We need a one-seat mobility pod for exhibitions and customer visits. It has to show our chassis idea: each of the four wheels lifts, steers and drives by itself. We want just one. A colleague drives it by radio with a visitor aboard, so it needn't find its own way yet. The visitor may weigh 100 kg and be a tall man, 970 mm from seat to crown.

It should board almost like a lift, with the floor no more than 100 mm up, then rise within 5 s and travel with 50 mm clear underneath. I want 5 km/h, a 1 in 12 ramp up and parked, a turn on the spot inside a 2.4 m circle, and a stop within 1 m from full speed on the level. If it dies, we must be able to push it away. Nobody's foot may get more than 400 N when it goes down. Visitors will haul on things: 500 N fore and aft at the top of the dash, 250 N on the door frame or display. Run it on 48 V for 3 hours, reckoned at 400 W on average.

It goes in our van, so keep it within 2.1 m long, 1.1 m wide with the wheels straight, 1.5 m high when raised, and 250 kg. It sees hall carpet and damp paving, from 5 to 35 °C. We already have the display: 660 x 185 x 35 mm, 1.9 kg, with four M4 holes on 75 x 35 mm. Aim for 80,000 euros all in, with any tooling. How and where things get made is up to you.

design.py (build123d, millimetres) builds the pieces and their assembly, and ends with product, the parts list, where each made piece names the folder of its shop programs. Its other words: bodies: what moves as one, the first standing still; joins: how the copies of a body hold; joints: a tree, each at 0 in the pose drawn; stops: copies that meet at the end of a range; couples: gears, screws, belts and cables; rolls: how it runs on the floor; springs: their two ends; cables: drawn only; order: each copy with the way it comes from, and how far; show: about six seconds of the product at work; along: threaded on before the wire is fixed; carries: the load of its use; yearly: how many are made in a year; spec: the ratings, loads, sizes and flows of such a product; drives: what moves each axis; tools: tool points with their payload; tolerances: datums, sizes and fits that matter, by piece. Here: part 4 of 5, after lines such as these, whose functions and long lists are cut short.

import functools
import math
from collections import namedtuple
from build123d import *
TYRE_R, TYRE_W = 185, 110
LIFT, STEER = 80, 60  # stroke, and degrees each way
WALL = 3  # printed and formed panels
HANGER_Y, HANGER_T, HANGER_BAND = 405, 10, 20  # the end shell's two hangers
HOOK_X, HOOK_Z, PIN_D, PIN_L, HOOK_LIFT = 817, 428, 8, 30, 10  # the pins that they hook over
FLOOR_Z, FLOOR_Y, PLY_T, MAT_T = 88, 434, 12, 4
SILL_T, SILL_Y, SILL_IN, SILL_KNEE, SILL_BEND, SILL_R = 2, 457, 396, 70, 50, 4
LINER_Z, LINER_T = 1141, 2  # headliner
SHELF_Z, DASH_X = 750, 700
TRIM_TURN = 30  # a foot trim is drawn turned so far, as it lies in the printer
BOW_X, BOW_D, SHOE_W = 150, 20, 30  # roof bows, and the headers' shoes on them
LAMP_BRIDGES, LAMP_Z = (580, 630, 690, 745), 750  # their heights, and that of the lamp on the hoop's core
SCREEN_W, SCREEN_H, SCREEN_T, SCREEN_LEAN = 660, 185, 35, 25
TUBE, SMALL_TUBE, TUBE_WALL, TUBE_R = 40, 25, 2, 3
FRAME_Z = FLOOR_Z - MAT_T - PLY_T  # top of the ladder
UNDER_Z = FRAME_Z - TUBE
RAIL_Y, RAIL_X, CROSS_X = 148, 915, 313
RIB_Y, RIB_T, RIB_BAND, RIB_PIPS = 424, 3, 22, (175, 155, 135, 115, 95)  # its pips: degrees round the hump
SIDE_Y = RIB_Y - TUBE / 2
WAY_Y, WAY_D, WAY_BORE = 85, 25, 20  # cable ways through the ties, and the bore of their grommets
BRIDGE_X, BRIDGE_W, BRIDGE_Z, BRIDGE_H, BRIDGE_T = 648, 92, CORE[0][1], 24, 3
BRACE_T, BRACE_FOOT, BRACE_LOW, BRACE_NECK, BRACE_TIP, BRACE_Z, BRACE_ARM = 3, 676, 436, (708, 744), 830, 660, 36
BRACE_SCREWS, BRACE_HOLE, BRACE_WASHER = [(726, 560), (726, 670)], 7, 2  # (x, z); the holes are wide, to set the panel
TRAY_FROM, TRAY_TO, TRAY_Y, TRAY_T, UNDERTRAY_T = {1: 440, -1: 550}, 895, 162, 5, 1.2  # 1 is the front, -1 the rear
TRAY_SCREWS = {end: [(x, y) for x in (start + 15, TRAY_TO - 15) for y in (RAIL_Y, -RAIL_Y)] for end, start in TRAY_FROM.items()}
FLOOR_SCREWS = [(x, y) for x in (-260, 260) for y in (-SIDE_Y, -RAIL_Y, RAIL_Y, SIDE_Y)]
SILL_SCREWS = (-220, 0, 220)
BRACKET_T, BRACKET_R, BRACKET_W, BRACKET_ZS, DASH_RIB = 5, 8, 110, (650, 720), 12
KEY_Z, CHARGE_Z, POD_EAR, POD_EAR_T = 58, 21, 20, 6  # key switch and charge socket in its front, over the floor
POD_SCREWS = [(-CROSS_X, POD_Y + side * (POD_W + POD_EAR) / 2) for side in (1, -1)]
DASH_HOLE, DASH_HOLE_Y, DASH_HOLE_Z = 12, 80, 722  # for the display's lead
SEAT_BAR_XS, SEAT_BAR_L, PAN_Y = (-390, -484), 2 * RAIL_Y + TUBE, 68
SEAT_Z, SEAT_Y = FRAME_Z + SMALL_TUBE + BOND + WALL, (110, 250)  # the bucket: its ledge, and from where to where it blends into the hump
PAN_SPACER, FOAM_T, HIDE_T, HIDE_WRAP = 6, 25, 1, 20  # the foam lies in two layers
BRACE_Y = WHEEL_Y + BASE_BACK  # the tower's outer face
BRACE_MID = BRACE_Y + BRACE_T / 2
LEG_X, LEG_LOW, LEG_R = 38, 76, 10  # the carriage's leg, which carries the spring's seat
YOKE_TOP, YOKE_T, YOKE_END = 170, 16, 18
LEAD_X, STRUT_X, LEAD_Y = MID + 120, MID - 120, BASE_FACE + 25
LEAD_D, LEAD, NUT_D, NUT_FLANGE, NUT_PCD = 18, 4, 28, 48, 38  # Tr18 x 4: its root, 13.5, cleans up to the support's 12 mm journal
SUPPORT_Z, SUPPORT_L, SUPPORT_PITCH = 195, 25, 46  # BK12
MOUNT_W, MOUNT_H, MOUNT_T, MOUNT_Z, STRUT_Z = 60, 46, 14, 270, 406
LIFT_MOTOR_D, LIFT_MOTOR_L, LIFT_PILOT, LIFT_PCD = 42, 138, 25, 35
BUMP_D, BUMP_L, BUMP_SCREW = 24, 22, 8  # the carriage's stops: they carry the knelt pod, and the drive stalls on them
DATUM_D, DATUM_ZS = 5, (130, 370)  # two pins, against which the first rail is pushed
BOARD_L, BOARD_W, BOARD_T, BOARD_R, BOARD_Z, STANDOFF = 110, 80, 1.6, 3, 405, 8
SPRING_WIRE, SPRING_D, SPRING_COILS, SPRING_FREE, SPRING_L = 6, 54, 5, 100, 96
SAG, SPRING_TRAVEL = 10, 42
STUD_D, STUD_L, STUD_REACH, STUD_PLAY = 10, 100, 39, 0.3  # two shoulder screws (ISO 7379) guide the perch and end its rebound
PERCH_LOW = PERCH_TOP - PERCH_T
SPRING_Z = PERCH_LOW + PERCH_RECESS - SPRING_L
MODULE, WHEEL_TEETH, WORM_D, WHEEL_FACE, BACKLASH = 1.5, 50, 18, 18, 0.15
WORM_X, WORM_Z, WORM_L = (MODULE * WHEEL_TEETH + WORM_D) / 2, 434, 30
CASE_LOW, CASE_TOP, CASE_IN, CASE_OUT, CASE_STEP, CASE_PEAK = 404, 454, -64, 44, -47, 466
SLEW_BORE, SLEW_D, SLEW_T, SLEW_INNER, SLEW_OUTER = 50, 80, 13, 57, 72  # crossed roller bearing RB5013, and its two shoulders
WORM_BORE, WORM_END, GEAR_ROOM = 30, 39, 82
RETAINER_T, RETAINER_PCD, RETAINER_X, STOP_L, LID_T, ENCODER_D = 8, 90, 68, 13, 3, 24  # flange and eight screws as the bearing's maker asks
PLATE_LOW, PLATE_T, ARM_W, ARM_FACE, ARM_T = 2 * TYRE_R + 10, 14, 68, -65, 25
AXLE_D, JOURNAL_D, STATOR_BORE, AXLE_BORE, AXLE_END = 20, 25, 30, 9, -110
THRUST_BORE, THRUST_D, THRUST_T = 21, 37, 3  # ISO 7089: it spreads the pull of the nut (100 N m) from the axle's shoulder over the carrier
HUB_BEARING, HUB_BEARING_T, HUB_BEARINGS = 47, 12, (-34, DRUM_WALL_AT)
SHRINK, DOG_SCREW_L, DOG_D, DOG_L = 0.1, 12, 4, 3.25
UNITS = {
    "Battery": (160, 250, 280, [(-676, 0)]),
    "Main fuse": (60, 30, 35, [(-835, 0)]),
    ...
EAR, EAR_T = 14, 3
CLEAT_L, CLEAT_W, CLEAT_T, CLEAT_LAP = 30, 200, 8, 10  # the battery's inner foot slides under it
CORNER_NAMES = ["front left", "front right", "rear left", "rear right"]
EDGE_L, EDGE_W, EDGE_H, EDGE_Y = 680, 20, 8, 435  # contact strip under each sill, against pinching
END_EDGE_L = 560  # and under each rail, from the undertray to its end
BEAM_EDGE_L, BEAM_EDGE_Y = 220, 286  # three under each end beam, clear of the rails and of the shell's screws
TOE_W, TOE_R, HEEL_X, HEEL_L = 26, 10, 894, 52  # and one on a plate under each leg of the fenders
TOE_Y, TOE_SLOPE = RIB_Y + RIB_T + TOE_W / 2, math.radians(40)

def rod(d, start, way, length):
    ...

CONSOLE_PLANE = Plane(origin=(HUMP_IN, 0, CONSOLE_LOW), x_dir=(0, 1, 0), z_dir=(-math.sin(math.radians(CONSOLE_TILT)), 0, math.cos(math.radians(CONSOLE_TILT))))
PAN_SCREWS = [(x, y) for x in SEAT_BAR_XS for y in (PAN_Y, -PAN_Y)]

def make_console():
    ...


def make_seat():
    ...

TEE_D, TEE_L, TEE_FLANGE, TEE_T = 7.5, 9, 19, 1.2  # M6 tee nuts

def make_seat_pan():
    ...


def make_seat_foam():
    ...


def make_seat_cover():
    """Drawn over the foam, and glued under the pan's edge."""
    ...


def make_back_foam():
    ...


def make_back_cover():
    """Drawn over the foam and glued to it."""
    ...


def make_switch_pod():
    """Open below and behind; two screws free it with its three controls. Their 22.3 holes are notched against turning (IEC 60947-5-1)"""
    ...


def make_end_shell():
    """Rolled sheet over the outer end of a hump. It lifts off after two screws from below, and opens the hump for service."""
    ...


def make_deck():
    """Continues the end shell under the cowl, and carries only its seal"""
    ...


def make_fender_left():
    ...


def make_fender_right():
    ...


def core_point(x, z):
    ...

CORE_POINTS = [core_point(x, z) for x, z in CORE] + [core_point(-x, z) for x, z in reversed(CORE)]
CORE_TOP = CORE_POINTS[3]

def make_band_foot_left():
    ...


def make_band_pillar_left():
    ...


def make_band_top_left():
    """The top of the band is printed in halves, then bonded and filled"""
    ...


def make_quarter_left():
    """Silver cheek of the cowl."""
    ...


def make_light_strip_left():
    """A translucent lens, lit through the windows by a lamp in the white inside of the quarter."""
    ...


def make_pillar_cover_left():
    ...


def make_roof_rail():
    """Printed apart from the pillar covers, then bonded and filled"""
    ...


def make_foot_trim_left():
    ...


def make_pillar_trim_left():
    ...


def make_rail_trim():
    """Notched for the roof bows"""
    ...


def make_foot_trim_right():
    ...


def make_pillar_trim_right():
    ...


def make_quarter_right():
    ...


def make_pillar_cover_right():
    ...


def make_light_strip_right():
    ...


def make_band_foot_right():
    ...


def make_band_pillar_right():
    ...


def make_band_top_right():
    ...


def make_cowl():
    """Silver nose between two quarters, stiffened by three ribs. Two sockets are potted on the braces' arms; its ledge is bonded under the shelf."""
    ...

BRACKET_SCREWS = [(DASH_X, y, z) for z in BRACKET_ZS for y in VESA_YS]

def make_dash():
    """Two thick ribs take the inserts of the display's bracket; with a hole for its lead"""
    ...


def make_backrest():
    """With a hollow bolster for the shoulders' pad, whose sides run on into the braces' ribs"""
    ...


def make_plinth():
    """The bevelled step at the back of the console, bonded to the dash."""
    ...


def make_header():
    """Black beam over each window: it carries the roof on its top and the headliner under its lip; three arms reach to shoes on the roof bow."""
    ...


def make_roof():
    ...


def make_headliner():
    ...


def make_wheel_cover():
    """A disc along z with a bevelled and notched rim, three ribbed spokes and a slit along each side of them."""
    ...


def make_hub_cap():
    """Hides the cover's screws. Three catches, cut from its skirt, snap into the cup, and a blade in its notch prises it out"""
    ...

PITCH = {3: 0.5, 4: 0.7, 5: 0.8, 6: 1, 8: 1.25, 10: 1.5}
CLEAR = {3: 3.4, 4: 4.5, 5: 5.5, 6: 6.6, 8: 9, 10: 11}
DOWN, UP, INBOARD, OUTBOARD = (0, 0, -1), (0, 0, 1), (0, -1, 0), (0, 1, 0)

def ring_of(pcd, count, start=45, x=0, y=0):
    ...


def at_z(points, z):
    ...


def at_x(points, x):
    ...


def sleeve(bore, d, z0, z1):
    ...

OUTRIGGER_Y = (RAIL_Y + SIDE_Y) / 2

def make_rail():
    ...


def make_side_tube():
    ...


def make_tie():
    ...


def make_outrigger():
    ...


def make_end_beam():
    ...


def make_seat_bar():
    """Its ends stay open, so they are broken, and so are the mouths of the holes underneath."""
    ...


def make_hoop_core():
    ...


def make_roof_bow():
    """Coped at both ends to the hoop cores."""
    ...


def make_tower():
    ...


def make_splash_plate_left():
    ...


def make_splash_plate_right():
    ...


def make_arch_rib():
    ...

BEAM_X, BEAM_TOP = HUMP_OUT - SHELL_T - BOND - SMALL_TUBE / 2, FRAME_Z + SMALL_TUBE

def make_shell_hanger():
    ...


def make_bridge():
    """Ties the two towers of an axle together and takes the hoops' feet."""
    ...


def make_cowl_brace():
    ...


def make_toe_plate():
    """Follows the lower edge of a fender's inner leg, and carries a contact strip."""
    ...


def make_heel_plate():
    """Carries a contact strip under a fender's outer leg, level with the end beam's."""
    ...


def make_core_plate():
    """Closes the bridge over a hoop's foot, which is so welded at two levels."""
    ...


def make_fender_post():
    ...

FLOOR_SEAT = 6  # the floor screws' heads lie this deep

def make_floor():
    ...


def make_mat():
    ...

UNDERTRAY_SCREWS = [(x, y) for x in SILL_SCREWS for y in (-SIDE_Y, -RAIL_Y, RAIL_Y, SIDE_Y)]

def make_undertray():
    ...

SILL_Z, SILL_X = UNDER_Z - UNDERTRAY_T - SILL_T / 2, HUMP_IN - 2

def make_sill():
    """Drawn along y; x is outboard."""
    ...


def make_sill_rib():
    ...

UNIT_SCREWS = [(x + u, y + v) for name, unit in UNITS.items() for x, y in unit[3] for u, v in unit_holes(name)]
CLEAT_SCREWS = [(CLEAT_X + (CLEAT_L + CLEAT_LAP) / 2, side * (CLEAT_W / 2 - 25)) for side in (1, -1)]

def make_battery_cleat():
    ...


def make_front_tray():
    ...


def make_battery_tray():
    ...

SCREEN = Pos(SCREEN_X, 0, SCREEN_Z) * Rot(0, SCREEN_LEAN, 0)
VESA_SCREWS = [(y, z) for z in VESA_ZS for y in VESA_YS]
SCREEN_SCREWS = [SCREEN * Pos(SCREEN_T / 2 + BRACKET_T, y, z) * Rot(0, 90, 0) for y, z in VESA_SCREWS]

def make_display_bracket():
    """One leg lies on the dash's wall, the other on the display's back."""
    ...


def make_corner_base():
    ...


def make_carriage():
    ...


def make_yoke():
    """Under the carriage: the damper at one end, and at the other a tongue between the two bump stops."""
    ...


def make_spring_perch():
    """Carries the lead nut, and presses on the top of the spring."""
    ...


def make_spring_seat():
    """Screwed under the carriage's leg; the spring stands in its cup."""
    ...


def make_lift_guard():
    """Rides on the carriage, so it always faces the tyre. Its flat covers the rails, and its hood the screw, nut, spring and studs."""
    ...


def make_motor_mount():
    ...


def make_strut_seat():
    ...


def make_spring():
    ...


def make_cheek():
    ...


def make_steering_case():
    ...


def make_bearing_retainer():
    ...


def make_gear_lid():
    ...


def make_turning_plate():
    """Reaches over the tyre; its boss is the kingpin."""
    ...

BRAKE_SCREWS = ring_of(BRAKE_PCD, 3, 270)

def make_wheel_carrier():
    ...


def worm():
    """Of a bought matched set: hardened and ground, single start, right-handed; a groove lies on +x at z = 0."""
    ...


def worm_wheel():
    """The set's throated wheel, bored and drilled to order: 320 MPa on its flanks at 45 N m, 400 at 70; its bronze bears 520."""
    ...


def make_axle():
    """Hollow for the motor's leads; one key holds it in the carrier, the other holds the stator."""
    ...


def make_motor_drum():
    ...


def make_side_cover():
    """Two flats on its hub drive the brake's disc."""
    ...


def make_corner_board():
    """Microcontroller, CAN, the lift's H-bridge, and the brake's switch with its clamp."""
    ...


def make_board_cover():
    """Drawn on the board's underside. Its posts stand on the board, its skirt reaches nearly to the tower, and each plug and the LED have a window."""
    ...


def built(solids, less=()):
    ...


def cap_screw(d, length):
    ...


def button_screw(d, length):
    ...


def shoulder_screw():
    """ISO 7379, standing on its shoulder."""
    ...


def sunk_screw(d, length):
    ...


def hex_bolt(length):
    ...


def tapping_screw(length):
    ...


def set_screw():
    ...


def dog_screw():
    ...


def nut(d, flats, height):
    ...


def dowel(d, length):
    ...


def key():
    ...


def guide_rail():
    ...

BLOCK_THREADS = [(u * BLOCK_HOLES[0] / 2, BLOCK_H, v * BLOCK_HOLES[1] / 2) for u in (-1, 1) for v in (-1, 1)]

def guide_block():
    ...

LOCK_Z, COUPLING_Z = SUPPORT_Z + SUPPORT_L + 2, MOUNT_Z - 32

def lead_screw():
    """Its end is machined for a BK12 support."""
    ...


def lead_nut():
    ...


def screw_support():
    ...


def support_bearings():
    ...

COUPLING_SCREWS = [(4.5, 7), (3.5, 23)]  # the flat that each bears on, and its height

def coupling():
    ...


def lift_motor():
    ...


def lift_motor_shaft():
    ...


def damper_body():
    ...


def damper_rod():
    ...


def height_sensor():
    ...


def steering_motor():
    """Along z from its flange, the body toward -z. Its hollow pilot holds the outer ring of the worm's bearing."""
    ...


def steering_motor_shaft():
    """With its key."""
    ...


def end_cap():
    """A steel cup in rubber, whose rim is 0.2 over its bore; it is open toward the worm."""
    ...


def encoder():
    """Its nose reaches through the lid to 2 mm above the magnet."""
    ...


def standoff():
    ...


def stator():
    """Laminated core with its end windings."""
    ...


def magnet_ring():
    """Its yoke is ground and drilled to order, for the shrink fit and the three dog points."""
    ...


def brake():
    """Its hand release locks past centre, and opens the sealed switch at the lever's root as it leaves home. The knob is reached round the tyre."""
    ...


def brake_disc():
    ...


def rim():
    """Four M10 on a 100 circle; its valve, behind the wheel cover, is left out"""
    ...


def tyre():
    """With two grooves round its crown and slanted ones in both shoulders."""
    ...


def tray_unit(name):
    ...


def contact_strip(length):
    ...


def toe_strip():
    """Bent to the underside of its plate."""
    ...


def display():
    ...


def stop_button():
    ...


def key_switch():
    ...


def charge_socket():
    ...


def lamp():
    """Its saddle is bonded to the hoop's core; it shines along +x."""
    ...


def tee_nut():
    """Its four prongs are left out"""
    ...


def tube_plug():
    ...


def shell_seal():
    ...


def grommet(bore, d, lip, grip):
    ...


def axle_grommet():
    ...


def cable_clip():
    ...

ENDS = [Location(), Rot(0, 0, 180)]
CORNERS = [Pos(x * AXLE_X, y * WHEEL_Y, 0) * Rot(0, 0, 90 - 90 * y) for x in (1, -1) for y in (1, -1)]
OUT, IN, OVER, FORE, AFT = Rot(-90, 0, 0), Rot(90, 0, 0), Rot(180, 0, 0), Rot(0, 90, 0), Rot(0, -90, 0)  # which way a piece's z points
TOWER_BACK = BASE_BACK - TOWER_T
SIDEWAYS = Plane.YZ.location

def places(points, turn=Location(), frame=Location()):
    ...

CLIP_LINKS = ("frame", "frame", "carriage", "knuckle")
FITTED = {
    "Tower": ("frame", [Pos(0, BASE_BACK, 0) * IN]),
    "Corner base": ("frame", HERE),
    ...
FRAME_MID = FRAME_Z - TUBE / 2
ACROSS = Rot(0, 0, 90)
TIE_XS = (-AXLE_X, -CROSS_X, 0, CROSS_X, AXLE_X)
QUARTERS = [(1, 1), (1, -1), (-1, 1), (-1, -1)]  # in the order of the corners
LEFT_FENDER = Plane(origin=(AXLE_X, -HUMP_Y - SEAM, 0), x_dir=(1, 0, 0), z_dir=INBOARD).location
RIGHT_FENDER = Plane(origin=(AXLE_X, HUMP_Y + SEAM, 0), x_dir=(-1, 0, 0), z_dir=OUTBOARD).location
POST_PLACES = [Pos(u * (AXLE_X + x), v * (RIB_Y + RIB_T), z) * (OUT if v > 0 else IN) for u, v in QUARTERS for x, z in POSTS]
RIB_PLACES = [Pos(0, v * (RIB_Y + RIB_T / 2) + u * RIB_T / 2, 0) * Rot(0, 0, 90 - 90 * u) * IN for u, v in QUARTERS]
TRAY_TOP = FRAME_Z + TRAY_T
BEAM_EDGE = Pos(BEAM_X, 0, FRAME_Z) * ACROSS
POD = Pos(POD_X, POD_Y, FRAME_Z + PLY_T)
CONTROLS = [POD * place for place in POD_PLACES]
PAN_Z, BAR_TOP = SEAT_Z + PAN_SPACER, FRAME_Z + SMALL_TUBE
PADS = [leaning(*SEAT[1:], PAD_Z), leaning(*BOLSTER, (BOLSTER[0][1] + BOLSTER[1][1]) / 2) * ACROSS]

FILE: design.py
BRACES = [ENDS[u < 0] * Pos(0, u * v * BRACE_MID + BRACE_T / 2, 0) * IN for u, v in QUARTERS]
BRACE_PLACES = [Pos(u * x, v * BRACE_Y, z) * (IN if v > 0 else OUT) for u, v in QUARTERS for x, z in BRACE_SCREWS]
PILLAR = (CORE_POINTS[3] - CORE_POINTS[2]).normalized()
LAMP_AT = CORE_POINTS[2] + PILLAR * ((LAMP_Z - CORE_POINTS[2].Z) / PILLAR.Z)
LAMP_PLACES = [ENDS[u < 0] * Plane(origin=(LAMP_AT.X, u * v * LAMP_AT.Y, LAMP_Z), x_dir=(PILLAR.Z, 0, -PILLAR.X),
                                   z_dir=(PILLAR.X, u * v * PILLAR.Y, PILLAR.Z)).location for u, v in QUARTERS]
CORE_PLATE_Y = core_point(0, BRIDGE_Z + BRIDGE_H + BRIDGE_T / 2).Y


def cornered(name, piece):
    return [corner * place * piece for corner in CORNERS for place in FITTED[name][1]]


def both_ends(piece, place=Location()):
    return [end * place * piece for end in ENDS]


def four_times(spot_on):
    """At both ends, from a place on the left (1) or right (-1) of the front; in the order of the corners."""
    return [ENDS[u < 0] * spot_on(u * v) for u, v in QUARTERS]


def on_tray(name):
    piece = tray_unit(name)
    return [Pos(x, y, TRAY_TOP) * piece for x, y in UNITS[name][3]]


def copies(spots, piece):
    return [place * piece for place in spots]


if __name__ == "__main__":
    assembly = Compound(children=[
        *copies(places([(0, y, FRAME_MID) for y in (RAIL_Y, -RAIL_Y)]), make_rail()),  # Rail
        *copies(places([(x, 0, FRAME_MID) for x in TIE_XS], ACROSS), make_tie()),  # Tie
        *copies(places([(x, v * OUTRIGGER_Y, FRAME_MID) for v in (1, -1) for x in TIE_XS[1:4]], ACROSS), make_outrigger()),  # Outrigger
        *copies(places([(0, y, FRAME_MID) for y in (SIDE_Y, -SIDE_Y)]), make_side_tube()),  # Side tube
        *both_ends(make_end_beam(), Pos(BEAM_X, 0, FRAME_Z + SMALL_TUBE / 2) * ACROSS),  # End beam
        *both_ends(make_bridge(), Pos(BRIDGE_X, 0, BRIDGE_Z)),  # Bridge
        *copies(RIB_PLACES, make_arch_rib()),  # Arch rib
        *copies(four_times(lambda v: Pos(HOOK_X, v * (RIB_Y + RIB_T), HOOK_Z) * (IN if v > 0 else OUT)), dowel(PIN_D, PIN_L)),  # Shell pin
        *copies([end * Pos(x - RIB_T / 2, 0, 0) * SIDEWAYS for end in ENDS for x in SILL_SCREWS], make_sill_rib()),  # Sill rib
        *copies(places([(x - TUBE / 2, y, FRAME_MID) for x in TIE_XS[1:4] for y in (-WAY_Y, 0, WAY_Y)], FORE),
                grommet(WAY_BORE, WAY_D, 29, TUBE)),  # Tie grommet
        *copies(BRACES, make_cowl_brace()),  # Cowl brace
        *copies(four_times(lambda v: Pos(0, v * TOE_Y, 0)), make_toe_plate()),  # Toe plate
        *copies(four_times(lambda v: Pos(HEEL_X, v * TOE_Y, FRAME_Z)), make_heel_plate()),  # Heel plate
        *copies(places([(x, 0, BAR_TOP - SMALL_TUBE / 2) for x in SEAT_BAR_XS], ACROSS), make_seat_bar()),  # Seat bar
        *copies(four_times(lambda v: Pos(RAIL_X, v * RAIL_Y, FRAME_MID) * FORE), tube_plug()),  # Rail plug
        *both_ends(make_hoop_core()),  # Hoop core
        *copies(four_times(lambda v: Pos(BRIDGE_X, v * CORE_PLATE_Y, BRIDGE_Z + BRIDGE_H)), make_core_plate()),  # Core plate
        *both_ends(make_roof_bow(), Pos(BOW_X, 0, CORE_TOP.Z) * ACROSS * IN),  # Roof bow
        Pos(0, 0, FRAME_Z) * make_floor(),  # Floor-1
        *copies(places(at_z(FLOOR_SCREWS, FRAME_Z + PLY_T - FLOOR_SEAT)), tapping_screw(16)),  # Floor screw
        Pos(0, 0, FRAME_Z + PLY_T) * make_mat(),  # Mat-1
        Pos(0, 0, UNDER_Z - UNDERTRAY_T) * make_undertray(),  # Undertray-1
        *both_ends(make_sill(), ACROSS),  # Sill
        *copies(places([(x, y, UNDER_Z - UNDERTRAY_T - SILL_T * (abs(y) > RAIL_Y)) for x, y in UNDERTRAY_SCREWS], OVER), tapping_screw(13)),  # Undertray screw
        *both_ends(contact_strip(EDGE_L), Pos(0, EDGE_Y, SILL_Z - SILL_T / 2)),  # Contact strip
        *copies(four_times(lambda v: Pos(RAIL_X - END_EDGE_L / 2, v * RAIL_Y, UNDER_Z)), contact_strip(END_EDGE_L)),  # End strip
        *copies(four_times(lambda v: BEAM_EDGE * Pos(v * BEAM_EDGE_Y, 0)) + [end * BEAM_EDGE for end in ENDS], contact_strip(BEAM_EDGE_L)),  # Beam strip
        *copies(four_times(lambda v: Pos(0, v * TOE_Y, 0)), toe_strip()),  # Toe strip
        *copies(four_times(lambda v: Pos(HEEL_X, v * TOE_Y, FRAME_Z)), contact_strip(HEEL_L)),  # Heel strip
        Pos(0, 0, FRAME_Z) * make_front_tray(),  # Front tray-1
        ENDS[1] * Pos(0, 0, FRAME_Z) * make_battery_tray(),  # Battery tray-1
        *copies([ENDS[end < 0] * Pos(x, y, TRAY_TOP) for end, screws in TRAY_SCREWS.items() for x, y in screws], tapping_screw(13)),  # Tray screw
        Pos(0, 0, TRAY_TOP) * make_battery_cleat(),  # Battery cleat-1
        *copies(places(at_z(CLEAT_SCREWS, TRAY_TOP + CLEAT_T)), cap_screw(5, 12)),  # Cleat screw, thread lock
        *on_tray("Battery"),  # Battery
        *on_tray("Main fuse"),  # Main fuse
        *on_tray("Control fuse"),  # Control fuse
        *on_tray("Wheel driver"),  # Wheel driver
        *on_tray("Main controller"),  # Main controller
        *on_tray("Converter"),  # Converter
        *on_tray("Contactor"),  # Contactor
        *on_tray("Safety relay"),  # Safety relay
        *on_tray("Raise relay"),  # Raise relay
        *on_tray("Brake chopper"),  # Brake chopper
        *on_tray("Drive block"),  # Drive block
        *on_tray("Control block"),  # Control block
        *copies(places(at_z(UNIT_SCREWS, TRAY_TOP + EAR_T)), cap_screw(5, 8)),  # Unit screw, thread lock
        CONSOLE_PLANE.location * make_console(),  # Console-1
        ENDS[1] * CONSOLE_PLANE.location * make_seat(),  # Seat-1
        Pos(0, 0, PAN_Z) * make_seat_pan(),  # Seat pan-1
        *copies(places([(0, 0, PAN_Z + PLY_T + k * FOAM_T) for k in (0, 1)]), make_seat_foam()),  # Seat foam
        Pos(0, 0, PAN_Z) * make_seat_cover(),  # Seat cover-1
        *copies(places(at_z(PAN_SCREWS, PAN_Z + PLY_T)), tee_nut()),  # Tee nut
        *copies(places(at_z(PAN_SCREWS, SEAT_Z)), sleeve(CLEAR[6], 20, 0, PAN_SPACER)),  # Pan spacer
        *copies(places(at_z(PAN_SCREWS, BAR_TOP - TUBE_WALL), OVER), cap_screw(6, 20)),  # Pan screw, nylon patch
        *copies(PADS, make_back_foam()),  # Back foam
        *copies(PADS, make_back_cover()),  # Back cover
        *both_ends(make_end_shell()),  # End shell
        *copies(four_times(lambda v: Pos(0, v * HANGER_Y + HANGER_T / 2, 0) * IN), make_shell_hanger()),  # Shell hanger
        *copies(four_times(lambda v: Pos(BEAM_X, v * HANGER_Y, BEAM_TOP - TUBE_WALL) * OVER), cap_screw(5, 12)),  # Shell screw, thread lock
        *both_ends(make_deck()),  # Deck
        *both_ends(shell_seal()),  # Shell seal
        *both_ends(make_fender_left(), LEFT_FENDER),  # Fender left
        *both_ends(make_fender_right(), RIGHT_FENDER),  # Fender right
        *copies(POST_PLACES, make_fender_post()),  # Fender post
        *copies([place * Pos(0, 0, -RIB_T) * OVER for place in POST_PLACES], cap_screw(6, 12)),  # Post screw, thread lock
        *both_ends(make_foot_trim_left(), Rot(0, 0, TRIM_TURN)),  # Foot trim left
        *both_ends(make_foot_trim_right(), Rot(0, 0, -TRIM_TURN)),  # Foot trim right
        *both_ends(make_pillar_trim_left()),  # Pillar trim left
        *both_ends(make_pillar_trim_right()),  # Pillar trim right
        *both_ends(make_quarter_left()),  # Quarter left
        *both_ends(make_quarter_right()),  # Quarter right
        *both_ends(make_pillar_cover_left()),  # Pillar cover left
        *both_ends(make_pillar_cover_right()),  # Pillar cover right
        *both_ends(make_light_strip_left()),  # Light strip left
        *both_ends(make_light_strip_right()),  # Light strip right
        *copies(LAMP_PLACES, lamp()),  # Lamp
        *both_ends(make_band_foot_left()),  # Band foot left
        *both_ends(make_band_foot_right()),  # Band foot right
        *both_ends(make_band_pillar_left()),  # Band pillar left
        *both_ends(make_band_pillar_right()),  # Band pillar right
        *both_ends(make_band_top_left()),  # Band top left
        *both_ends(make_band_top_right()),  # Band top right
        *both_ends(make_roof_rail()),  # Roof rail
        *both_ends(make_rail_trim()),  # Rail trim
        *both_ends(make_cowl()),  # Cowl
        Location() * make_dash(),  # Dash-1
        ENDS[1] * make_backrest(),  # Backrest-1
        *copies([place * Pos(0, 0, -BRACE_T) for place in BRACE_PLACES], sleeve(5, 6, -10, 0)),  # Brace insert
        *copies(BRACE_PLACES, sleeve(5.3, 15, 0, BRACE_WASHER)),  # Brace washer
        *copies([place * Pos(0, 0, BRACE_WASHER) for place in BRACE_PLACES], cap_screw(5, 14)),  # Brace screw, thread lock
        Location() * make_plinth(),  # Plinth-1
        *both_ends(make_header()),  # Header
        Location() * make_roof(),  # Roof-1
        Pos(0, 0, LINER_Z) * make_headliner(),  # Headliner-1
        Location() * make_display_bracket(),  # Display bracket-1
        *copies(places(BRACKET_SCREWS, AFT), sleeve(5, 6, -10, 0)),  # Bracket insert
        *copies([place * Pos(0, 0, BRACKET_T) for place in places(BRACKET_SCREWS, AFT)], cap_screw(5, 14)),  # Bracket screw
        SCREEN * display(),  # Display-1
        *copies(SCREEN_SCREWS, cap_screw(4, 12)),  # Display screw
        Pos(DASH_X, DASH_HOLE_Y, DASH_HOLE_Z) * FORE * grommet(6, DASH_HOLE, 14, WALL),  # Dash grommet-1
        POD * make_switch_pod(),  # Switch pod-1
        *copies(places(at_z(POD_SCREWS, FRAME_Z + PLY_T + POD_EAR_T)), tapping_screw(25)),  # Pod screw
        CONTROLS[0] * stop_button(),  # Stop button-1
        CONTROLS[1] * key_switch(),  # Key switch-1
        CONTROLS[2] * charge_socket(),  # Charge socket-1
        *copies([place * Pos(0, 0, -WALL) * OVER for place in CONTROLS], nut(22, 28, 6)),  # Panel nut
        *cornered("Tower", make_tower()),  # Tower
        *cornered("Corner base", make_corner_base()),  # Corner base
        *cornered("Tower dowel", dowel(8, 20)),  # Tower dowel
        *cornered("Tower washer", sleeve(10.5, 20, 0, 2)),  # Tower washer
        *cornered("Tower bolt", cap_screw(10, 20)),  # Tower bolt
        *cornered("Guide rail", guide_rail()),  # Guide rail
        *cornered("Datum pin", dowel(DATUM_D, 12)),  # Datum pin
        *cornered("Rail screw", cap_screw(5, 20)),  # Rail screw
        *cornered("Bump stop", sleeve(CLEAR[BUMP_SCREW], BUMP_D, 0, BUMP_L)),  # Bump stop
        *cornered("Bump stop screw", button_screw(BUMP_SCREW, 35)),  # Bump stop screw
        *cornered("Screw support", screw_support()),  # Screw support
        *cornered("Support screw", cap_screw(6, 45)),  # Support screw
        *cornered("Motor mount", make_motor_mount()),  # Motor mount
        *cornered("Strut seat", make_strut_seat()),  # Strut seat
        *cornered("Mount screw", cap_screw(6, 60)),  # Mount screw
        *cornered("Lift motor", lift_motor()),  # Lift motor
        *cornered("Lift motor screw", cap_screw(4, 20)),  # Lift motor screw
        *cornered("Damper rod", damper_rod()),  # Damper rod
        *cornered("Rod nut", nut(8, 13, 9.2)),  # Rod nut
        *cornered("Spring", make_spring()),  # Spring
        *cornered("Height sensor", height_sensor()),  # Height sensor
        *cornered("Sensor screw", cap_screw(4, 25)),  # Sensor screw
        *cornered("Standoff", standoff()),  # Standoff
        *cornered("Corner board", make_corner_board()),  # Corner board
        *cornered("Board cover", make_board_cover()),  # Board cover
        *cornered("Board screw", cap_screw(3, 25)),  # Board screw
        *both_ends(make_splash_plate_left(), CORNERS[0] * Pos(0, TOWER_BACK, 0) * IN),  # Splash plate left
        *both_ends(make_splash_plate_right(), CORNERS[1] * Pos(0, TOWER_BACK, 0) * IN),  # Splash plate right
        *cornered("Splash plate screw", button_screw(4, 6)),  # Splash plate screw
        *cornered("Lead screw", lead_screw()),  # Lead screw
        *cornered("Support bearings", support_bearings()),  # Support bearings
        *cornered("Lock nut, thread lock", nut(12, 18, 6)),  # Lock nut, thread lock
        *cornered("Coupling", coupling()),  # Coupling
        *cornered("Coupling screw, thread lock", set_screw()),  # Coupling screw, thread lock
        *cornered("Lift motor shaft", lift_motor_shaft()),  # Lift motor shaft
        *cornered("Guide block", guide_block()),  # Guide block
        *cornered("Carriage", make_carriage()),  # Carriage
        *cornered("Block screw", cap_screw(5, 16)),  # Block screw
        *cornered("Yoke", make_yoke()),  # Yoke
        *cornered("Yoke screw", cap_screw(8, 30)),  # Yoke screw
        *cornered("Lead nut", lead_nut()),  # Lead nut
        *cornered("Lead nut screw", cap_screw(5, 16)),  # Lead nut screw
        *cornered("Spring perch", make_spring_perch()),  # Spring perch
        *cornered("Spring seat", make_spring_seat()),  # Spring seat
        *cornered("Spring seat screw", cap_screw(8, 25)),  # Spring seat screw
        *cornered("Guide stud, thread lock", shoulder_screw()),  # Guide stud, thread lock
        *cornered("Buffer", sleeve(STUD_D - 0.3, 20, 0, PERCH_LOW - SPRING_TRAVEL - LEG_LOW)),  # Buffer
        *cornered("Lift guard", make_lift_guard()),  # Lift guard
        *cornered("Guard screw, thread lock", cap_screw(5, 12)),  # Guard screw, thread lock
        *cornered("Damper", damper_body()),  # Damper
        *cornered("Damper nut", nut(8, 13, 9.2)),  # Damper nut
        *cornered("Height magnet", built([rod(6, (0, 0, 0), UP, 3)])),  # Height magnet
        *cornered("Cheek", make_cheek()),  # Cheek
        *cornered("Cheek screw", cap_screw(8, 20)),  # Cheek screw
        *cornered("Cheek dowel", dowel(6, 16)),  # Cheek dowel
        *cornered("Steering case", make_steering_case()),  # Steering case
        *cornered("Slewing ring", sleeve(64.55, SLEW_D, 0, SLEW_T)),  # Slewing ring
        *cornered("Bearing retainer", make_bearing_retainer()),  # Bearing retainer
        *cornered("Retainer screw", sunk_screw(5, 16)),  # Retainer screw
        *cornered("Steering stop", sleeve(CLEAR[6], 16, 0, STOP_L)),  # Steering stop
        *cornered("Steering stop screw", button_screw(6, 20)),  # Steering stop screw
        *cornered("Gear lid", make_gear_lid()),  # Gear lid
        *cornered("Lid screw", cap_screw(4, 10)),  # Lid screw
        *cornered("Steering encoder", encoder()),  # Steering encoder
        *cornered("Encoder screw", cap_screw(3, 6)),  # Encoder screw
        *cornered("Steering motor", steering_motor()),  # Steering motor
        *cornered("Steering motor screw", cap_screw(5, 20)),  # Steering motor screw
        *cornered("Tip bearing outer", sleeve(16.45, WORM_BORE, 0, 9)),  # Tip bearing outer
        *cornered("End cap", end_cap()),  # End cap
        *cornered("Worm bearing outer", sleeve(21.25, WORM_BORE, 0, 7)),  # Worm bearing outer
        *cornered("Worm", worm()),  # Worm
        *cornered("Tip bearing inner", sleeve(10, 16.4, 0, 9)),  # Tip bearing inner
        *cornered("Worm bearing inner", sleeve(17, 21.2, 0, 7)),  # Worm bearing inner
        *cornered("Steering motor shaft", steering_motor_shaft()),  # Steering motor shaft
        *cornered("Slewing inner ring", sleeve(SLEW_BORE, 64.5, 0, SLEW_T)),  # Slewing inner ring
        *cornered("Turning plate", make_turning_plate()),  # Turning plate
        *cornered("Worm wheel", worm_wheel()),  # Worm wheel
        *cornered("Worm wheel screw", cap_screw(6, 35)),  # Worm wheel screw
        *cornered("Worm wheel dowel", dowel(6, 24)),  # Worm wheel dowel
        *cornered("Encoder magnet", built([rod(6, (0, 0, 0), UP, 3)])),  # Encoder magnet
        *cornered("Wheel carrier", make_wheel_carrier()),  # Wheel carrier
        *cornered("Carrier dowel", dowel(8, 20)),  # Carrier dowel
        *cornered("Carrier screw", sunk_screw(10, 35)),  # Carrier screw
        *cornered("Axle", make_axle()),  # Axle
        *cornered("Key", key()),  # Key
        *cornered("Shoulder washer", sleeve(THRUST_BORE, THRUST_D, 0, THRUST_T)),  # Shoulder washer
        *cornered("Axle washer", sleeve(17, 30, 0, 3)),  # Axle washer
        *cornered("Axle nut, thread lock", nut(16, 24, 14.8)),  # Axle nut, thread lock
        *cornered("Axle grommet", axle_grommet()),  # Axle grommet
        *cornered("Hub stator", stator()),  # Hub stator
        *cornered("Hub bearing inner", sleeve(JOURNAL_D, 32, 0, HUB_BEARING_T)),  # Hub bearing inner
        *cornered("Brake", brake()),  # Brake
        *cornered("Brake screw", cap_screw(5, 35)),  # Brake screw
        *cornered("Motor drum", make_motor_drum()),  # Motor drum
        *cornered("Magnet rotor", magnet_ring()),  # Magnet rotor
        *cornered("Rotor screw, thread lock", dog_screw()),  # Rotor screw, thread lock
        *cornered("Hub bearing outer", sleeve(32.05, HUB_BEARING, 0, HUB_BEARING_T)),  # Hub bearing outer
        *cornered("Side cover", make_side_cover()),  # Side cover
        *cornered("Side cover screw, thread lock", cap_screw(4, 16)),  # Side cover screw, thread lock
        *cornered("Brake disc", brake_disc()),  # Brake disc
        *cornered("Rim", rim()),  # Rim
        *cornered("Tyre", tyre()),  # Tyre
        *cornered("Wheel bolt, thread lock", hex_bolt(16)),  # Wheel bolt, thread lock
        *cornered("Wheel cover", make_wheel_cover()),  # Wheel cover
        *cornered("Wheel cover screw, thread lock", cap_screw(4, 10)),  # Wheel cover screw, thread lock
        *cornered("Hub cap", make_hub_cap()),  # Hub cap
        *cornered("Cable clip", cable_clip()),  # Cable clip
        *cornered("Clip screw", cap_screw(5, 10)),  # Clip screw
    ])


# ================================================================ the product
def made(name, material, finish, **more):
    return {name: {"folder": name.lower().replace(" ", "_"), "material": material, "finish": finish, **more}}


def bought(name, what, finish=None, **more):
    return {name: {"bought": what, **({"finish": finish} if finish else {}), **more}}


def threads(d, points, way, depth, male=False, pitch=None):
    return [{"male": male, "d": d, "pitch": pitch or PITCH[d], "from": list(p), "to": [a + b * depth for a, b in zip(p, way)]} for p in points]


def of(name, corner=None, part=slice(None)):
    """The copies of a piece, in one corner or in all."""
    count = len(FITTED[name][1])
    if corner is None:
        return numbered(name, 4 * count)
    return [f"{name}-{corner * count + k + 1}" for k in range(count)][part]


def numbered(name, count, first=1):
    return [f"{name}-{k}" for k in range(first, first + count)]


def spot(corner, *p):
    return [round(v, 2) for v in (CORNERS[corner] * Pos(*p)).position]


def way(corner, x, y, z):
    side = QUARTERS[corner][1]
    return [x * side, y * side, z]


def put(names, direction=None, travel=60, **more):
    names = [names] if isinstance(names, str) else list(names)
    return {"put": names, **({"from": list(direction), "travel": travel} if direction else {}), **more}


def group(name, *steps):
    return {"group": name, "steps": list(steps)}


LIME, SILVER, BLACK, DARK = "#cddc32 paint", "#9aa6c0 paint", "#1c1c1e paint", "#2a2a2d paint"
STEEL, STRONG_STEEL = "mild steel S235", "structural steel S355"
ALUMINIUM, STRONG_ALUMINIUM, SHEET = "aluminium 6061-T6", "aluminium 7075-T6", "aluminium 5052-H32"
ANODISED = "black anodised aluminium"
HOOP_PANELS = {"Foot trim": BLACK, "Pillar trim": BLACK, "Quarter": SILVER, "Pillar cover": SILVER, "Light strip": "#b4e6dc plastic", "Band foot": LIME,
               "Band pillar": LIME, "Band top": LIME}
WELDED = ["Rail", "Tie", "Outrigger", "Side tube", "End beam", "Bridge", "Core plate", "Arch rib", "Sill rib", "Seat bar", "Hoop core", "Roof bow",
          "Cowl brace", "Toe plate", "Heel plate"]

SCREWS = {
    "Tower bolt": "ISO4762 M10x20", "Rail screw": "ISO4762 M5x20", "Bump stop screw": "ISO7380 M8x35", "Support screw": "ISO4762 M6x45",
    "Mount screw": "ISO4762 M6x60",
    "Lift motor screw": "ISO4762 M4x20", "Sensor screw": "ISO4762 M4x25", "Board screw": "ISO4762 M3x25", "Block screw": "ISO4762 M5x16",
    "Yoke screw": "ISO4762 M8x30", "Spring seat screw": "ISO4762 M8x25", "Splash plate screw": "ISO7380 M4x6", "Guard screw, thread lock": "ISO4762 M5x12",
    "Lead nut screw": "ISO4762 M5x16", "Cheek screw": "ISO4762 M8x20", "Retainer screw": "ISO10642 M5x16", "Steering stop screw": "ISO7380 M6x20",
    "Lid screw": "ISO4762 M4x10",
    "Encoder screw": "ISO4762 M3x6", "Steering motor screw": "ISO4762 M5x20",
    "Coupling screw, thread lock": "ISO4026 M5x5", "Worm wheel screw": "ISO4762 M6x35", "Carrier screw": "ISO10642 M10x35",
    "Brake screw": "ISO4762 M5x35", "Side cover screw, thread lock": "ISO4762 M4x16", "Wheel bolt, thread lock": "ISO4017 M10x16",
    "Wheel cover screw, thread lock": "ISO4762 M4x10", "Unit screw, thread lock": "ISO4762 M5x8",
    "Post screw, thread lock": "ISO4762 M6x12", "Display screw": "ISO4762 M4x12", "Clip screw": "ISO4762 M5x10", "Shell screw, thread lock": "ISO4762 M5x12",
    "Shell pin": "ISO2338 8x30", "Floor screw": "TAPPING 4.8x16", "Pod screw": "TAPPING 4.8x25", "Undertray screw": "TAPPING 4.8x13",
    "Tray screw": "TAPPING 4.8x13", "Bracket screw": "ISO4762 M5x14", "Bracket insert": "INSERT M5x10", "Cleat screw, thread lock": "ISO4762 M5x12",
    "Pan screw, nylon patch": "ISO4762 M6x20", "Brace screw, thread lock": "ISO4762 M5x14", "Brace insert": "INSERT M5x10",
    "Cheek dowel": "ISO2338 6x16", "Datum pin": "ISO2338 5x12",
    "Tower washer": "ISO7089 M10", "Axle washer": "ISO7089 M16", "Axle nut, thread lock": "ISO4032 M16x1.5", "Lock nut, thread lock": "ISO4035 M12x1",
    "Rod nut": "ISO7040 M8", "Damper nut": "ISO7040 M8",
    "Tower dowel": "ISO2338 8x20", "Carrier dowel": "ISO2338 8x20", "Worm wheel dowel": "ISO2338 6x24", "Height magnet": "MAGNET 6x3",
    "Encoder magnet": "MAGNET 6x3",
    "Hub bearing inner": "BEARING 6005", "Hub bearing outer": "BEARING 6005",
}
GUIDE, LEAD_SET = "profile rail guide HGH20, 300 long, with two blocks", "lead screw Tr18x4 with flanged bronze nut"
SUPPORT, STRUT = "BK12 fixed support with paired angular contact bearings", "hydraulic damper, 90 mm stroke, stud ends"
LIFT_MOTOR = "DC motor 24 V 100 W with planetary gearhead 10:1, 300 rpm, with encoder and suppression"
STEER_MOTOR = "brushless servo gearmotor 48 V 200 W, planetary 4:1, 750 rpm, keyed shaft, with encoder and CAN controller"
WORM_SET = "worm gear set, module 1.5, 50:1: hardened and ground worm shaft, throated wheel in CuSn12Ni, run in synthetic gear grease"
TIP_BEARING, WORM_BEARING = "angular contact ball bearing 7200 B, 10 x 30 x 9", "angular contact ball bearing 7903 A5, 17 x 30 x 7"
SLEW, HUB_MOTOR = "crossed roller bearing RB5013 UU, 50 x 80 x 13", "frameless outer-rotor motor 48 V 350 W, 150 x 30, with Hall encoder and thermistor"
BRAKE, TYRE = "spring-applied brake 24 V 22 W, 30 N m, with locking hand release and its monitoring switch", "10 inch steel wheel with tubeless tyre 105/55-10"
PIECES = {}
for piece in (
    *(made(name, STEEL, BLACK) for name in WELDED), made("Tower", STRONG_STEEL, BLACK), made("Display bracket", SHEET, BLACK),
    *(made(f"{name} {hand}", "PA12", finish) for name, finish in HOOP_PANELS.items() for hand in ("left", "right")),
    *(made(name, "PA12", BLACK) for name in ("Rail trim", "Dash", "Backrest", "Plinth", "Header", "Switch pod")),
    *(made(name, "PA12", "black plastic") for name in ("Board cover", "Battery cleat", "Lift guard")),
    *(made(f"Splash plate {hand}", "ABS", "black plastic") for hand in ("left", "right")),
    made("Seat pan", "plywood", "plywood"), *(made(f"{name} foam", "foam", "grey foam") for name in ("Seat", "Back")),
    *(made(f"{name} cover", "leather", "black leather") for name in ("Seat", "Back")),
    *(made(name, "PA12", SILVER) for name in ("Roof rail", "Cowl")),
    *(made(name, "PA12", DARK) for name in ("Wheel cover", "Hub cap")),
    *(made(name, "ABS", SILVER, inside=BLACK) for name in ("Fender left", "Fender right")),
    *(made(name, "ABS", BLACK) for name in ("Console", "Seat", "Headliner")),
    made("End shell", SHEET, SILVER, inside=BLACK), made("Deck", SHEET, SILVER), made("Roof", SHEET, SILVER), made("Sill", SHEET, LIME),
    made("Floor", "plywood", BLACK), made("Mat", "rubber", "black rubber"),
    *(made(name, SHEET, ANODISED) for name in ("Undertray", "Front tray", "Battery tray")),
    *(made(name, ALUMINIUM, ANODISED) for name in ("Corner base", "Carriage", "Motor mount", "Strut seat", "Cheek", "Gear lid", "Wheel carrier", "Fender post",
            "Shell hanger", "Yoke")),
    *(made(name, ALUMINIUM, "aluminium") for name in ("Steering case", "Motor drum", "Side cover")),
    *(made(name, STRONG_ALUMINIUM, ANODISED) for name in ("Spring perch", "Spring seat")),
    made("Turning plate", STRONG_ALUMINIUM, "aluminium"), made("Bearing retainer", STRONG_STEEL, "zinc steel"),
    made("Spring", "spring steel", "blackened steel"),
    made("Axle", "alloy steel 42CrMo4", "blackened steel"),
    made("Corner board", "FR4", "green"),
    *(bought(name, what) for name, what in SCREWS.items()),
    bought("Key", "parallel key DIN 6885 A 6x6x18", "steel", material="steel", grams=5),
    bought("Shoulder washer", "ISO7089 M20"),
    bought("Rotor screw, thread lock", "set screw with dog point ISO 4028 M6 x 12", "blackened steel", material="steel", grams=2,
           threads=threads(6, [(0, 0, 0)], DOWN, DOG_SCREW_L - DOG_L, True)),
    bought("Brace washer", "heavy washer DIN 7349 5.3 x 15 x 2", "zinc steel", material="steel", grams=2.4),
    bought("Guide rail", GUIDE, "steel", material="steel", grams=660),
    bought("Guide block", GUIDE, "steel", material="steel", grams=300, threads=threads(5, BLOCK_THREADS, INBOARD, 7)),
    bought("Bump stop", "rubber-faced stop roller 24 x 22, 90 Shore A, with steel sleeve 18 x 9", "black rubber", grams=38),
    bought("Steering stop", "rubber-faced stop roller 16 x 13 with steel sleeve", "black rubber", grams=8),
    bought("Lead screw", LEAD_SET, "steel", material="steel", grams=310, threads=threads(12, [(0, 0, COUPLING_Z - 2)], DOWN, 16, True, 1)),
    bought("Lead nut", LEAD_SET, "bronze", material="bronze", grams=150),
    bought("Guide stud, thread lock", "shoulder screw ISO 7379 10 x 100, M8", "blackened steel", material="steel", grams=75,
           threads=threads(8, [(0, 0, -13)], UP, 13, True)),
    bought("Buffer", "polyurethane spring tube 20 x 9.7, 44 long, 90 Shore A", "red rubber", material="rubber", grams=13),
    bought("Worm", WORM_SET, "steel", material="steel", grams=135), bought("Worm wheel", WORM_SET, "bronze", material="bronze", grams=880),
    *(bought(f"{name} {ring}", what, "steel", material="steel", grams=grams) for name, what, both in (("Tip bearing", TIP_BEARING, (12, 20)),
      ("Worm bearing", WORM_BEARING, (5, 12))) for ring, grams in zip(("inner", "outer"), both)),
    bought("End cap", "gearbox end cap 16 x 4, steel cup coated in NBR", "black rubber", material="rubber NBR", grams=2),
    bought("Screw support", SUPPORT, "blackened steel", material="steel", grams=350), bought("Support bearings", SUPPORT, "steel", material="steel", grams=50),
    bought("Coupling", "flexible shaft coupling 25 x 30, bores 8 and 10, 6 N m", "aluminium", material="aluminium", grams=35,
           threads=threads(5, [(0, 12.5, z) for _, z in COUPLING_SCREWS], INBOARD, 8.5)),
    bought("Lift motor", LIFT_MOTOR, "steel", grams=850, threads=threads(4, at_z(ring_of(LIFT_PCD, 4), 0), UP, 8)),
    bought("Lift motor shaft", LIFT_MOTOR, "steel", material="steel", grams=26),
    bought("Damper", STRUT, BLACK, material="steel", grams=330, threads=threads(8, [(0, 0, -YOKE_T - 13)], UP, 16, True)),
    bought("Damper rod", STRUT, "chrome", material="steel", grams=180, threads=threads(8, [(0, 0, MOUNT_T + 12)], DOWN, 15, True)),
    bought("Height sensor", "magnetic linear position sensor, 80 mm, 3.3 V", "black plastic", grams=45),
    bought("Standoff", "hexagon standoff M3 x 8, male and female", "brass", material="brass", grams=2,
           threads=threads(3, [(0, 0, 0)], DOWN, 5, True) + threads(3, [(0, 0, STANDOFF)], DOWN, 6)),
    bought("Slewing ring", SLEW, "steel", material="steel", grams=160), bought("Slewing inner ring", SLEW, "steel", material="steel", grams=110),
    bought("Steering motor", STEER_MOTOR, BLACK, grams=1500), bought("Steering motor shaft", STEER_MOTOR, "steel", material="steel", grams=45),
    bought("Steering encoder", "absolute magnetic encoder, 12 bit, 3.3 V", "black plastic", grams=20),
    bought("Hub stator", HUB_MOTOR, "copper", grams=2300), bought("Magnet rotor", HUB_MOTOR, "steel", grams=850),
    bought("Brake", BRAKE, "blackened steel", grams=1480, threads=threads(5, at_z(BRAKE_SCREWS, ARM_FACE), UP, 12)),
    bought("Brake disc", BRAKE, "steel", grams=130),
    bought("Rim", TYRE, BLACK, material="steel", grams=1900), bought("Tyre", TYRE, "black rubber", material="rubber", grams=2100),
    bought("Battery", "lithium battery 48 V 30 Ah with protection board, thermistor, isolator and fused charge port", "blue plastic", grams=9500),
    bought("Main fuse", "fuse holder with 60 A 58 V fuse", "black plastic", grams=90),
    bought("Control fuse", "fuse holder with 20 A 58 V fuse", "black plastic", grams=60),
    bought("Wheel driver", "brushless motor driver 48 V 25 A, CAN", "aluminium", grams=380),
    bought("Main controller", "vehicle controller 24 V 10 W with CAN, inertial unit, radio remote, contact strip inputs, lamp and relay outputs", "aluminium",
           grams=450),
    bought("Converter", "DC-DC converter 48 V to 24 V, 600 W, with enable input", "aluminium", grams=1100),
    bought("Contactor", "two-pole DC contactor 48 V 80 A with precharge and mirror contact, coil 24 V", "black plastic", grams=430),
    bought("Safety relay", "two-channel safety relay 24 V with radio stop input and guard loop input", "yellow plastic", grams=220),
    bought("Raise relay", "changeover relay 30 A on its base, coil 24 V with diode", "black plastic", grams=60),
    bought("Brake chopper", "braking chopper 58 V with resistor, 1 kW for 5 s", "aluminium", grams=350),
    bought("Drive block", "fused distribution block 48 V 60 A, with CAN hub", "orange plastic", grams=220),
    bought("Control block", "fused distribution block 24 V 25 A, two rails, with CAN hub and signal terminals", "black plastic", grams=170),
    bought("Lamp", "LED lamp 24 V 2 W, wide beam, with a saddle for 25 mm tube", "white plastic", grams=30),
    bought("Display", "wide display 660 x 185, 24 V 20 W", "#17181c plastic", grams=1900, threads=threads(4, at_x(VESA_SCREWS, SCREEN_T / 2), (-1, 0, 0), 8)),
    bought("Stop button", "emergency stop button 22 mm, two break contacts", "red plastic", grams=60, threads=threads(22, [(0, 0, 0)], DOWN, 14, True, 1)),
    bought("Contact strip", "self-adhesive safety contact edge 20 x 8 x 680", "black rubber", material="rubber", grams=110),
    bought("End strip", "self-adhesive safety contact edge 20 x 8 x 560", "black rubber", material="rubber", grams=90),
    *(bought(f"{name} strip", f"self-adhesive safety contact edge 20 x 8 x {length}", "black rubber", material="rubber", grams=grams)
      for name, length, grams in (("Beam", BEAM_EDGE_L, 36), ("Toe", 76, 12), ("Heel", HEEL_L, 8))),
    bought("Rail plug", "ribbed plug for square tube 40 x 2", "black plastic", material="LDPE", grams=12),
    bought("Shell seal", "self-adhesive EPDM strip 24 x 2, 790 long", "black rubber", material="rubber", grams=45),
    bought("Tee nut", "tee nut M6 x 9", "zinc steel", material="steel", grams=4, threads=threads(6, [(0, 0, 0)], DOWN, TEE_L)),
    bought("Pan spacer", "spacer 20 x 6, bore 6.6", "aluminium", material="aluminium", grams=5),
    bought("Axle grommet", "rubber cable bush 9 x 8, bore 6", "black rubber", material="rubber", grams=1),
    bought("Key switch", "key switch 22 mm, off, on and start, 60 V 4 A", "black plastic", grams=70, threads=threads(22, [(0, 0, 0)], DOWN, 14, True, 1)),
    bought("Charge socket", "three-pole charge socket 22 mm with drive inhibit pin, 60 V 10 A", "black plastic", grams=30,
           threads=threads(22, [(0, 0, 0)], DOWN, 14, True, 1)),
    bought("Tie grommet", "rubber grommet sleeve 25 x 40, bore 20", "black rubber", material="rubber", grams=10),
    bought("Dash grommet", "rubber grommet 12 x 3, bore 6", "black rubber", material="rubber", grams=1),
    bought("Cable clip", "rubber-lined cable clip DIN 3016, 11 x 12", "zinc steel", material="steel", grams=7),
    bought("Panel nut", "panel nut M22 x 1", "black plastic", grams=4, threads=threads(22, [(0, 0, 0)], UP, 6, False, 1)),
):
    PIECES.update(piece)

# ---------------------------------------------------------------- axes
LINKS = ("carriage", "perch", "screw", "knuckle", "worm", "wheel")
BODIES = {f"{link} {side}": [c for name, (on, _) in FITTED.items() for k, c in enumerate(of(name, n)) if link == (on[k] if on is CLIP_LINKS else on)] for n,
          side in enumerate(CORNER_NAMES) for link in LINKS}
JOINTS, COUPLES, DRIVES, STOPS, SPRINGS, JOINS = [], [], [], [], [], []
for n, side in enumerate(CORNER_NAMES):
    one = lambda name, k=0: of(name, n)[k]
    chain = ["frame", f"perch {side}", f"carriage {side}"]
    lift, spring = ({"on": a, "moves": b, "axis": axis} if n else {"on": b, "moves": a, "axis": [-c for c in axis]}
                    for a, b, axis in zip(chain, chain[1:], (DOWN, UP)))
    JOINTS += [
        {"name": f"lift {side}", "type": "slide", "at": spot(n, LEAD_X, LEAD_Y, PERCH_LOW), "range": [0, LIFT], **lift},
        {"name": f"spring {side}", "type": "slide", "at": spot(n, LEAD_X, LEAD_Y, PERCH_LOW), "range": [0, SPRING_TRAVEL], "after": {f"lift {side}": LIFT},
         **spring},
        {"name": f"steer {side}", "type": "hinge", "on": f"carriage {side}", "moves": f"knuckle {side}", "at": spot(n, 0, 0, CASE_LOW + SLEW_T / 2), "axis": UP,
         "range": [-STEER, STEER]},
        {"name": f"wheel {side}", "type": "hinge", "on": f"knuckle {side}", "moves": f"wheel {side}", "at": spot(n, 0, 0, TYRE_R), "axis": OUTBOARD},
        {"name": f"screw {side}", "type": "hinge", "on": "frame", "moves": f"screw {side}", "at": spot(n, LEAD_X, LEAD_Y, SUPPORT_Z + SUPPORT_L / 2),
         "axis": UP},
        {"name": f"worm {side}", "type": "hinge", "on": f"carriage {side}", "moves": f"worm {side}", "at": spot(n, WORM_X, 0, WORM_Z),
         "axis": way(n, *OUTBOARD)},
    ]
    COUPLES += [{"follows": f"screw {side}", "drive": f"lift {side}", "ratio": 360 / LEAD, "between": [one("Lead screw"), one("Lead nut")], "unit": True},
                {"follows": f"worm {side}", "drive": f"steer {side}", "ratio": -WHEEL_TEETH, "between": [one("Worm"), one("Worm wheel")]}]
    # Screw and worm lock themselves, so neither has a brake. The four wheel brakes hold pod and rider on 10 degrees; the motors climb 7.
    DRIVES += [{"joint": f"lift {side}", "by": [one("Lift motor"), one("Lift motor shaft")], "rated": 1400, "peak": 2900, "speed": 20},
               {"joint": f"steer {side}", "by": [one("Steering motor"), one("Steering motor shaft")], "rated": 45, "peak": 70, "speed": 90},
               {"joint": f"wheel {side}", "by": [one("Hub stator"), one("Magnet rotor")], "rated": 20, "peak": 50, "speed": 516, "brake": True}]
    # The steering's range is the controller's; its rubber stops stand 3 degrees beyond.
    STOPS += [{"joint": f"lift {side}", "at": at, "between": [one("Yoke"), one("Bump stop", k)]} for k, at in enumerate((0, LIFT))]
    STOPS += [{"joint": f"spring {side}", "at": at, "between": [one("Spring perch"), one(name)]}
              for at, name in ((0, "Guide stud, thread lock"), (SPRING_TRAVEL, "Buffer"))]
    SPRINGS += [{"copy": one("Spring"), "from": [f"perch {side}", spot(n, LEAD_X, LEAD_Y, SPRING_Z + SPRING_L)],
                 "to": [f"carriage {side}", spot(n, LEAD_X, LEAD_Y, SPRING_Z)]}]
    JOINS += [[one(a), one(b), how] for a, b, how in (
        ("Height magnet", "Carriage", "glue"), ("Encoder magnet", "Worm wheel", "glue"),
        ("Worm wheel dowel", "Turning plate", "press"), ("Carrier dowel", "Wheel carrier", "press"), ("Tip bearing inner", "Worm", "press"),
        ("Worm bearing inner", "Worm", "press"), ("End cap", "Steering case", "press"), ("Axle grommet", "Axle", "press"),
        ("Hub stator", "Axle", "press"), ("Magnet rotor", "Motor drum", "press"), ("Hub cap", "Wheel cover", "snap"))]
    JOINS += [[c, one(seat), "press"] for name, seat in (("Tower dowel", "Corner base"), ("Datum pin", "Corner base"), ("Hub bearing inner", "Axle"))
              for c in of(name, n)]
    JOINS += [[c, one("Carriage" if k % 4 < 2 else "Steering case"), "press"] for k, c in enumerate(of("Cheek dowel", n))]
    JOINS += [[one("Hub bearing outer", k), one(seat), "press"] for k, seat in enumerate(("Side cover", "Motor drum"))]

# ---------------------------------------------------------------- welds (MIG fillets) and bonds
# The seams between band, cover and trim are filled with polyurethane from behind, which closes the three into a tube round the core.
FENDERS = ["Fender right-1", "Fender left-1", "Fender left-2", "Fender right-2"]
HANDED = [("left", 1), ("right", 1), ("right", 2), ("left", 2)]  # which copy of a hoop panel stands at each corner
for n, (u, v) in enumerate(QUARTERS):
    end, side, rib = (1 if u > 0 else 2), (1 if v > 0 else 2), f"Arch rib-{n + 1}"
    panel = lambda name: f"{name} {HANDED[n][0]}-{HANDED[n][1]}"
    JOINS += [[a, b, "weld"] for a, b in ((f"Tower-{n + 1}", f"Rail-{side}"), (f"Tower-{n + 1}", f"Bridge-{end}"), (f"End beam-{end}", f"Rail-{side}"),
                                          (rib, f"Bridge-{end}"), (rib, f"End beam-{end}"),
                                          (rib, f"Side tube-{side}"), (f"Hoop core-{side}", f"Bridge-{end}"), (f"Roof bow-{end}", f"Hoop core-{side}"),
                                          (f"Core plate-{n + 1}", f"Bridge-{end}"), (f"Core plate-{n + 1}", f"Hoop core-{side}"), (f"Shell pin-{n + 1}", rib),
                                          (f"Cowl brace-{n + 1}", f"Tower-{n + 1}"), (f"Toe plate-{n + 1}", rib), (f"Heel plate-{n + 1}", rib))]
    JOINS += [[insert, "Dash-1" if u > 0 else "Backrest-1", "press"] for insert in numbered("Brace insert", 2, 2 * n + 1)]
    JOINS += [[f"{name} strip-{n + 1}", on, "glue"] for name, on in (("Toe", f"Toe plate-{n + 1}"), ("Heel", f"Heel plate-{n + 1}"), ("Beam", f"End beam-{end}"))]
    JOINS += [[post, FENDERS[n], "glue"] for post in numbered("Fender post", 4, 4 * n + 1)]
    JOINS += [[panel(name), f"Hoop core-{side}", "glue"] for name in HOOP_PANELS if name != "Light strip"]
    JOINS += [[a, b, "glue"] for a, b in ((panel("Light strip"), panel("Quarter")), (f"Deck-{end}", rib), (f"Shell hanger-{n + 1}", f"End shell-{end}"),
                                          ("Console-1" if u > 0 else "Seat-1", rib), (f"End strip-{n + 1}", f"Rail-{side}"),
                                          (f"Cowl-{end}", f"Cowl brace-{n + 1}"))]
    JOINS += [[f"Rail plug-{n + 1}", f"Rail-{side}", "press"], [f"Lamp-{n + 1}", f"Hoop core-{side}", "glue"], [f"Tee nut-{n + 1}", "Seat pan-1", "press"],
              [f"Bracket insert-{n + 1}", "Dash-1", "press"]]
for k in (1, 2):
    JOINS += [[tie, f"Rail-{k}", "weld"] for tie in numbered("Tie", len(TIE_XS))]
    JOINS += [[tube, other, "weld"] for tube in numbered("Outrigger", 3, 3 * k - 2) for other in (f"Rail-{k}", f"Side tube-{k}")]
    JOINS += [[plate_name, f"Side tube-{k}", "weld"] for plate_name in numbered("Sill rib", 3, 3 * k - 2)]
    JOINS += [[bar, f"Rail-{k}", "weld"] for bar in numbered("Seat bar", 2)]
    JOINS += [[a, b, "glue"] for a, b in ((f"Roof rail-{k}", f"Hoop core-{k}"), (f"Rail trim-{k}", f"Hoop core-{k}"), (f"Beam strip-{k + 4}", f"End beam-{k}"),
                                          (f"Cowl-{k}", ("Dash-1", "Backrest-1")[k - 1]),
                                          (f"Header-{k}", f"Roof bow-{k}"), ("Roof-1", f"Header-{k}"), ("Headliner-1", f"Header-{k}"),
                                          (f"Band top left-{k}", f"Band top right-{3 - k}"),
                                          (f"Contact strip-{k}", f"Sill-{k}"), (f"Shell seal-{k}", f"Deck-{k}"),
                                          (f"Back foam-{k}", ("Seat-1", "Backrest-1")[k - 1]), (f"Back cover-{k}", f"Back foam-{k}"))]
JOINS += [[a, b, "glue"] for a, b in (("Mat-1", "Floor-1"), ("Plinth-1", "Dash-1"),
                                      ("Seat foam-1", "Seat pan-1"), ("Seat foam-2", "Seat foam-1"), ("Seat cover-1", "Seat pan-1"))]
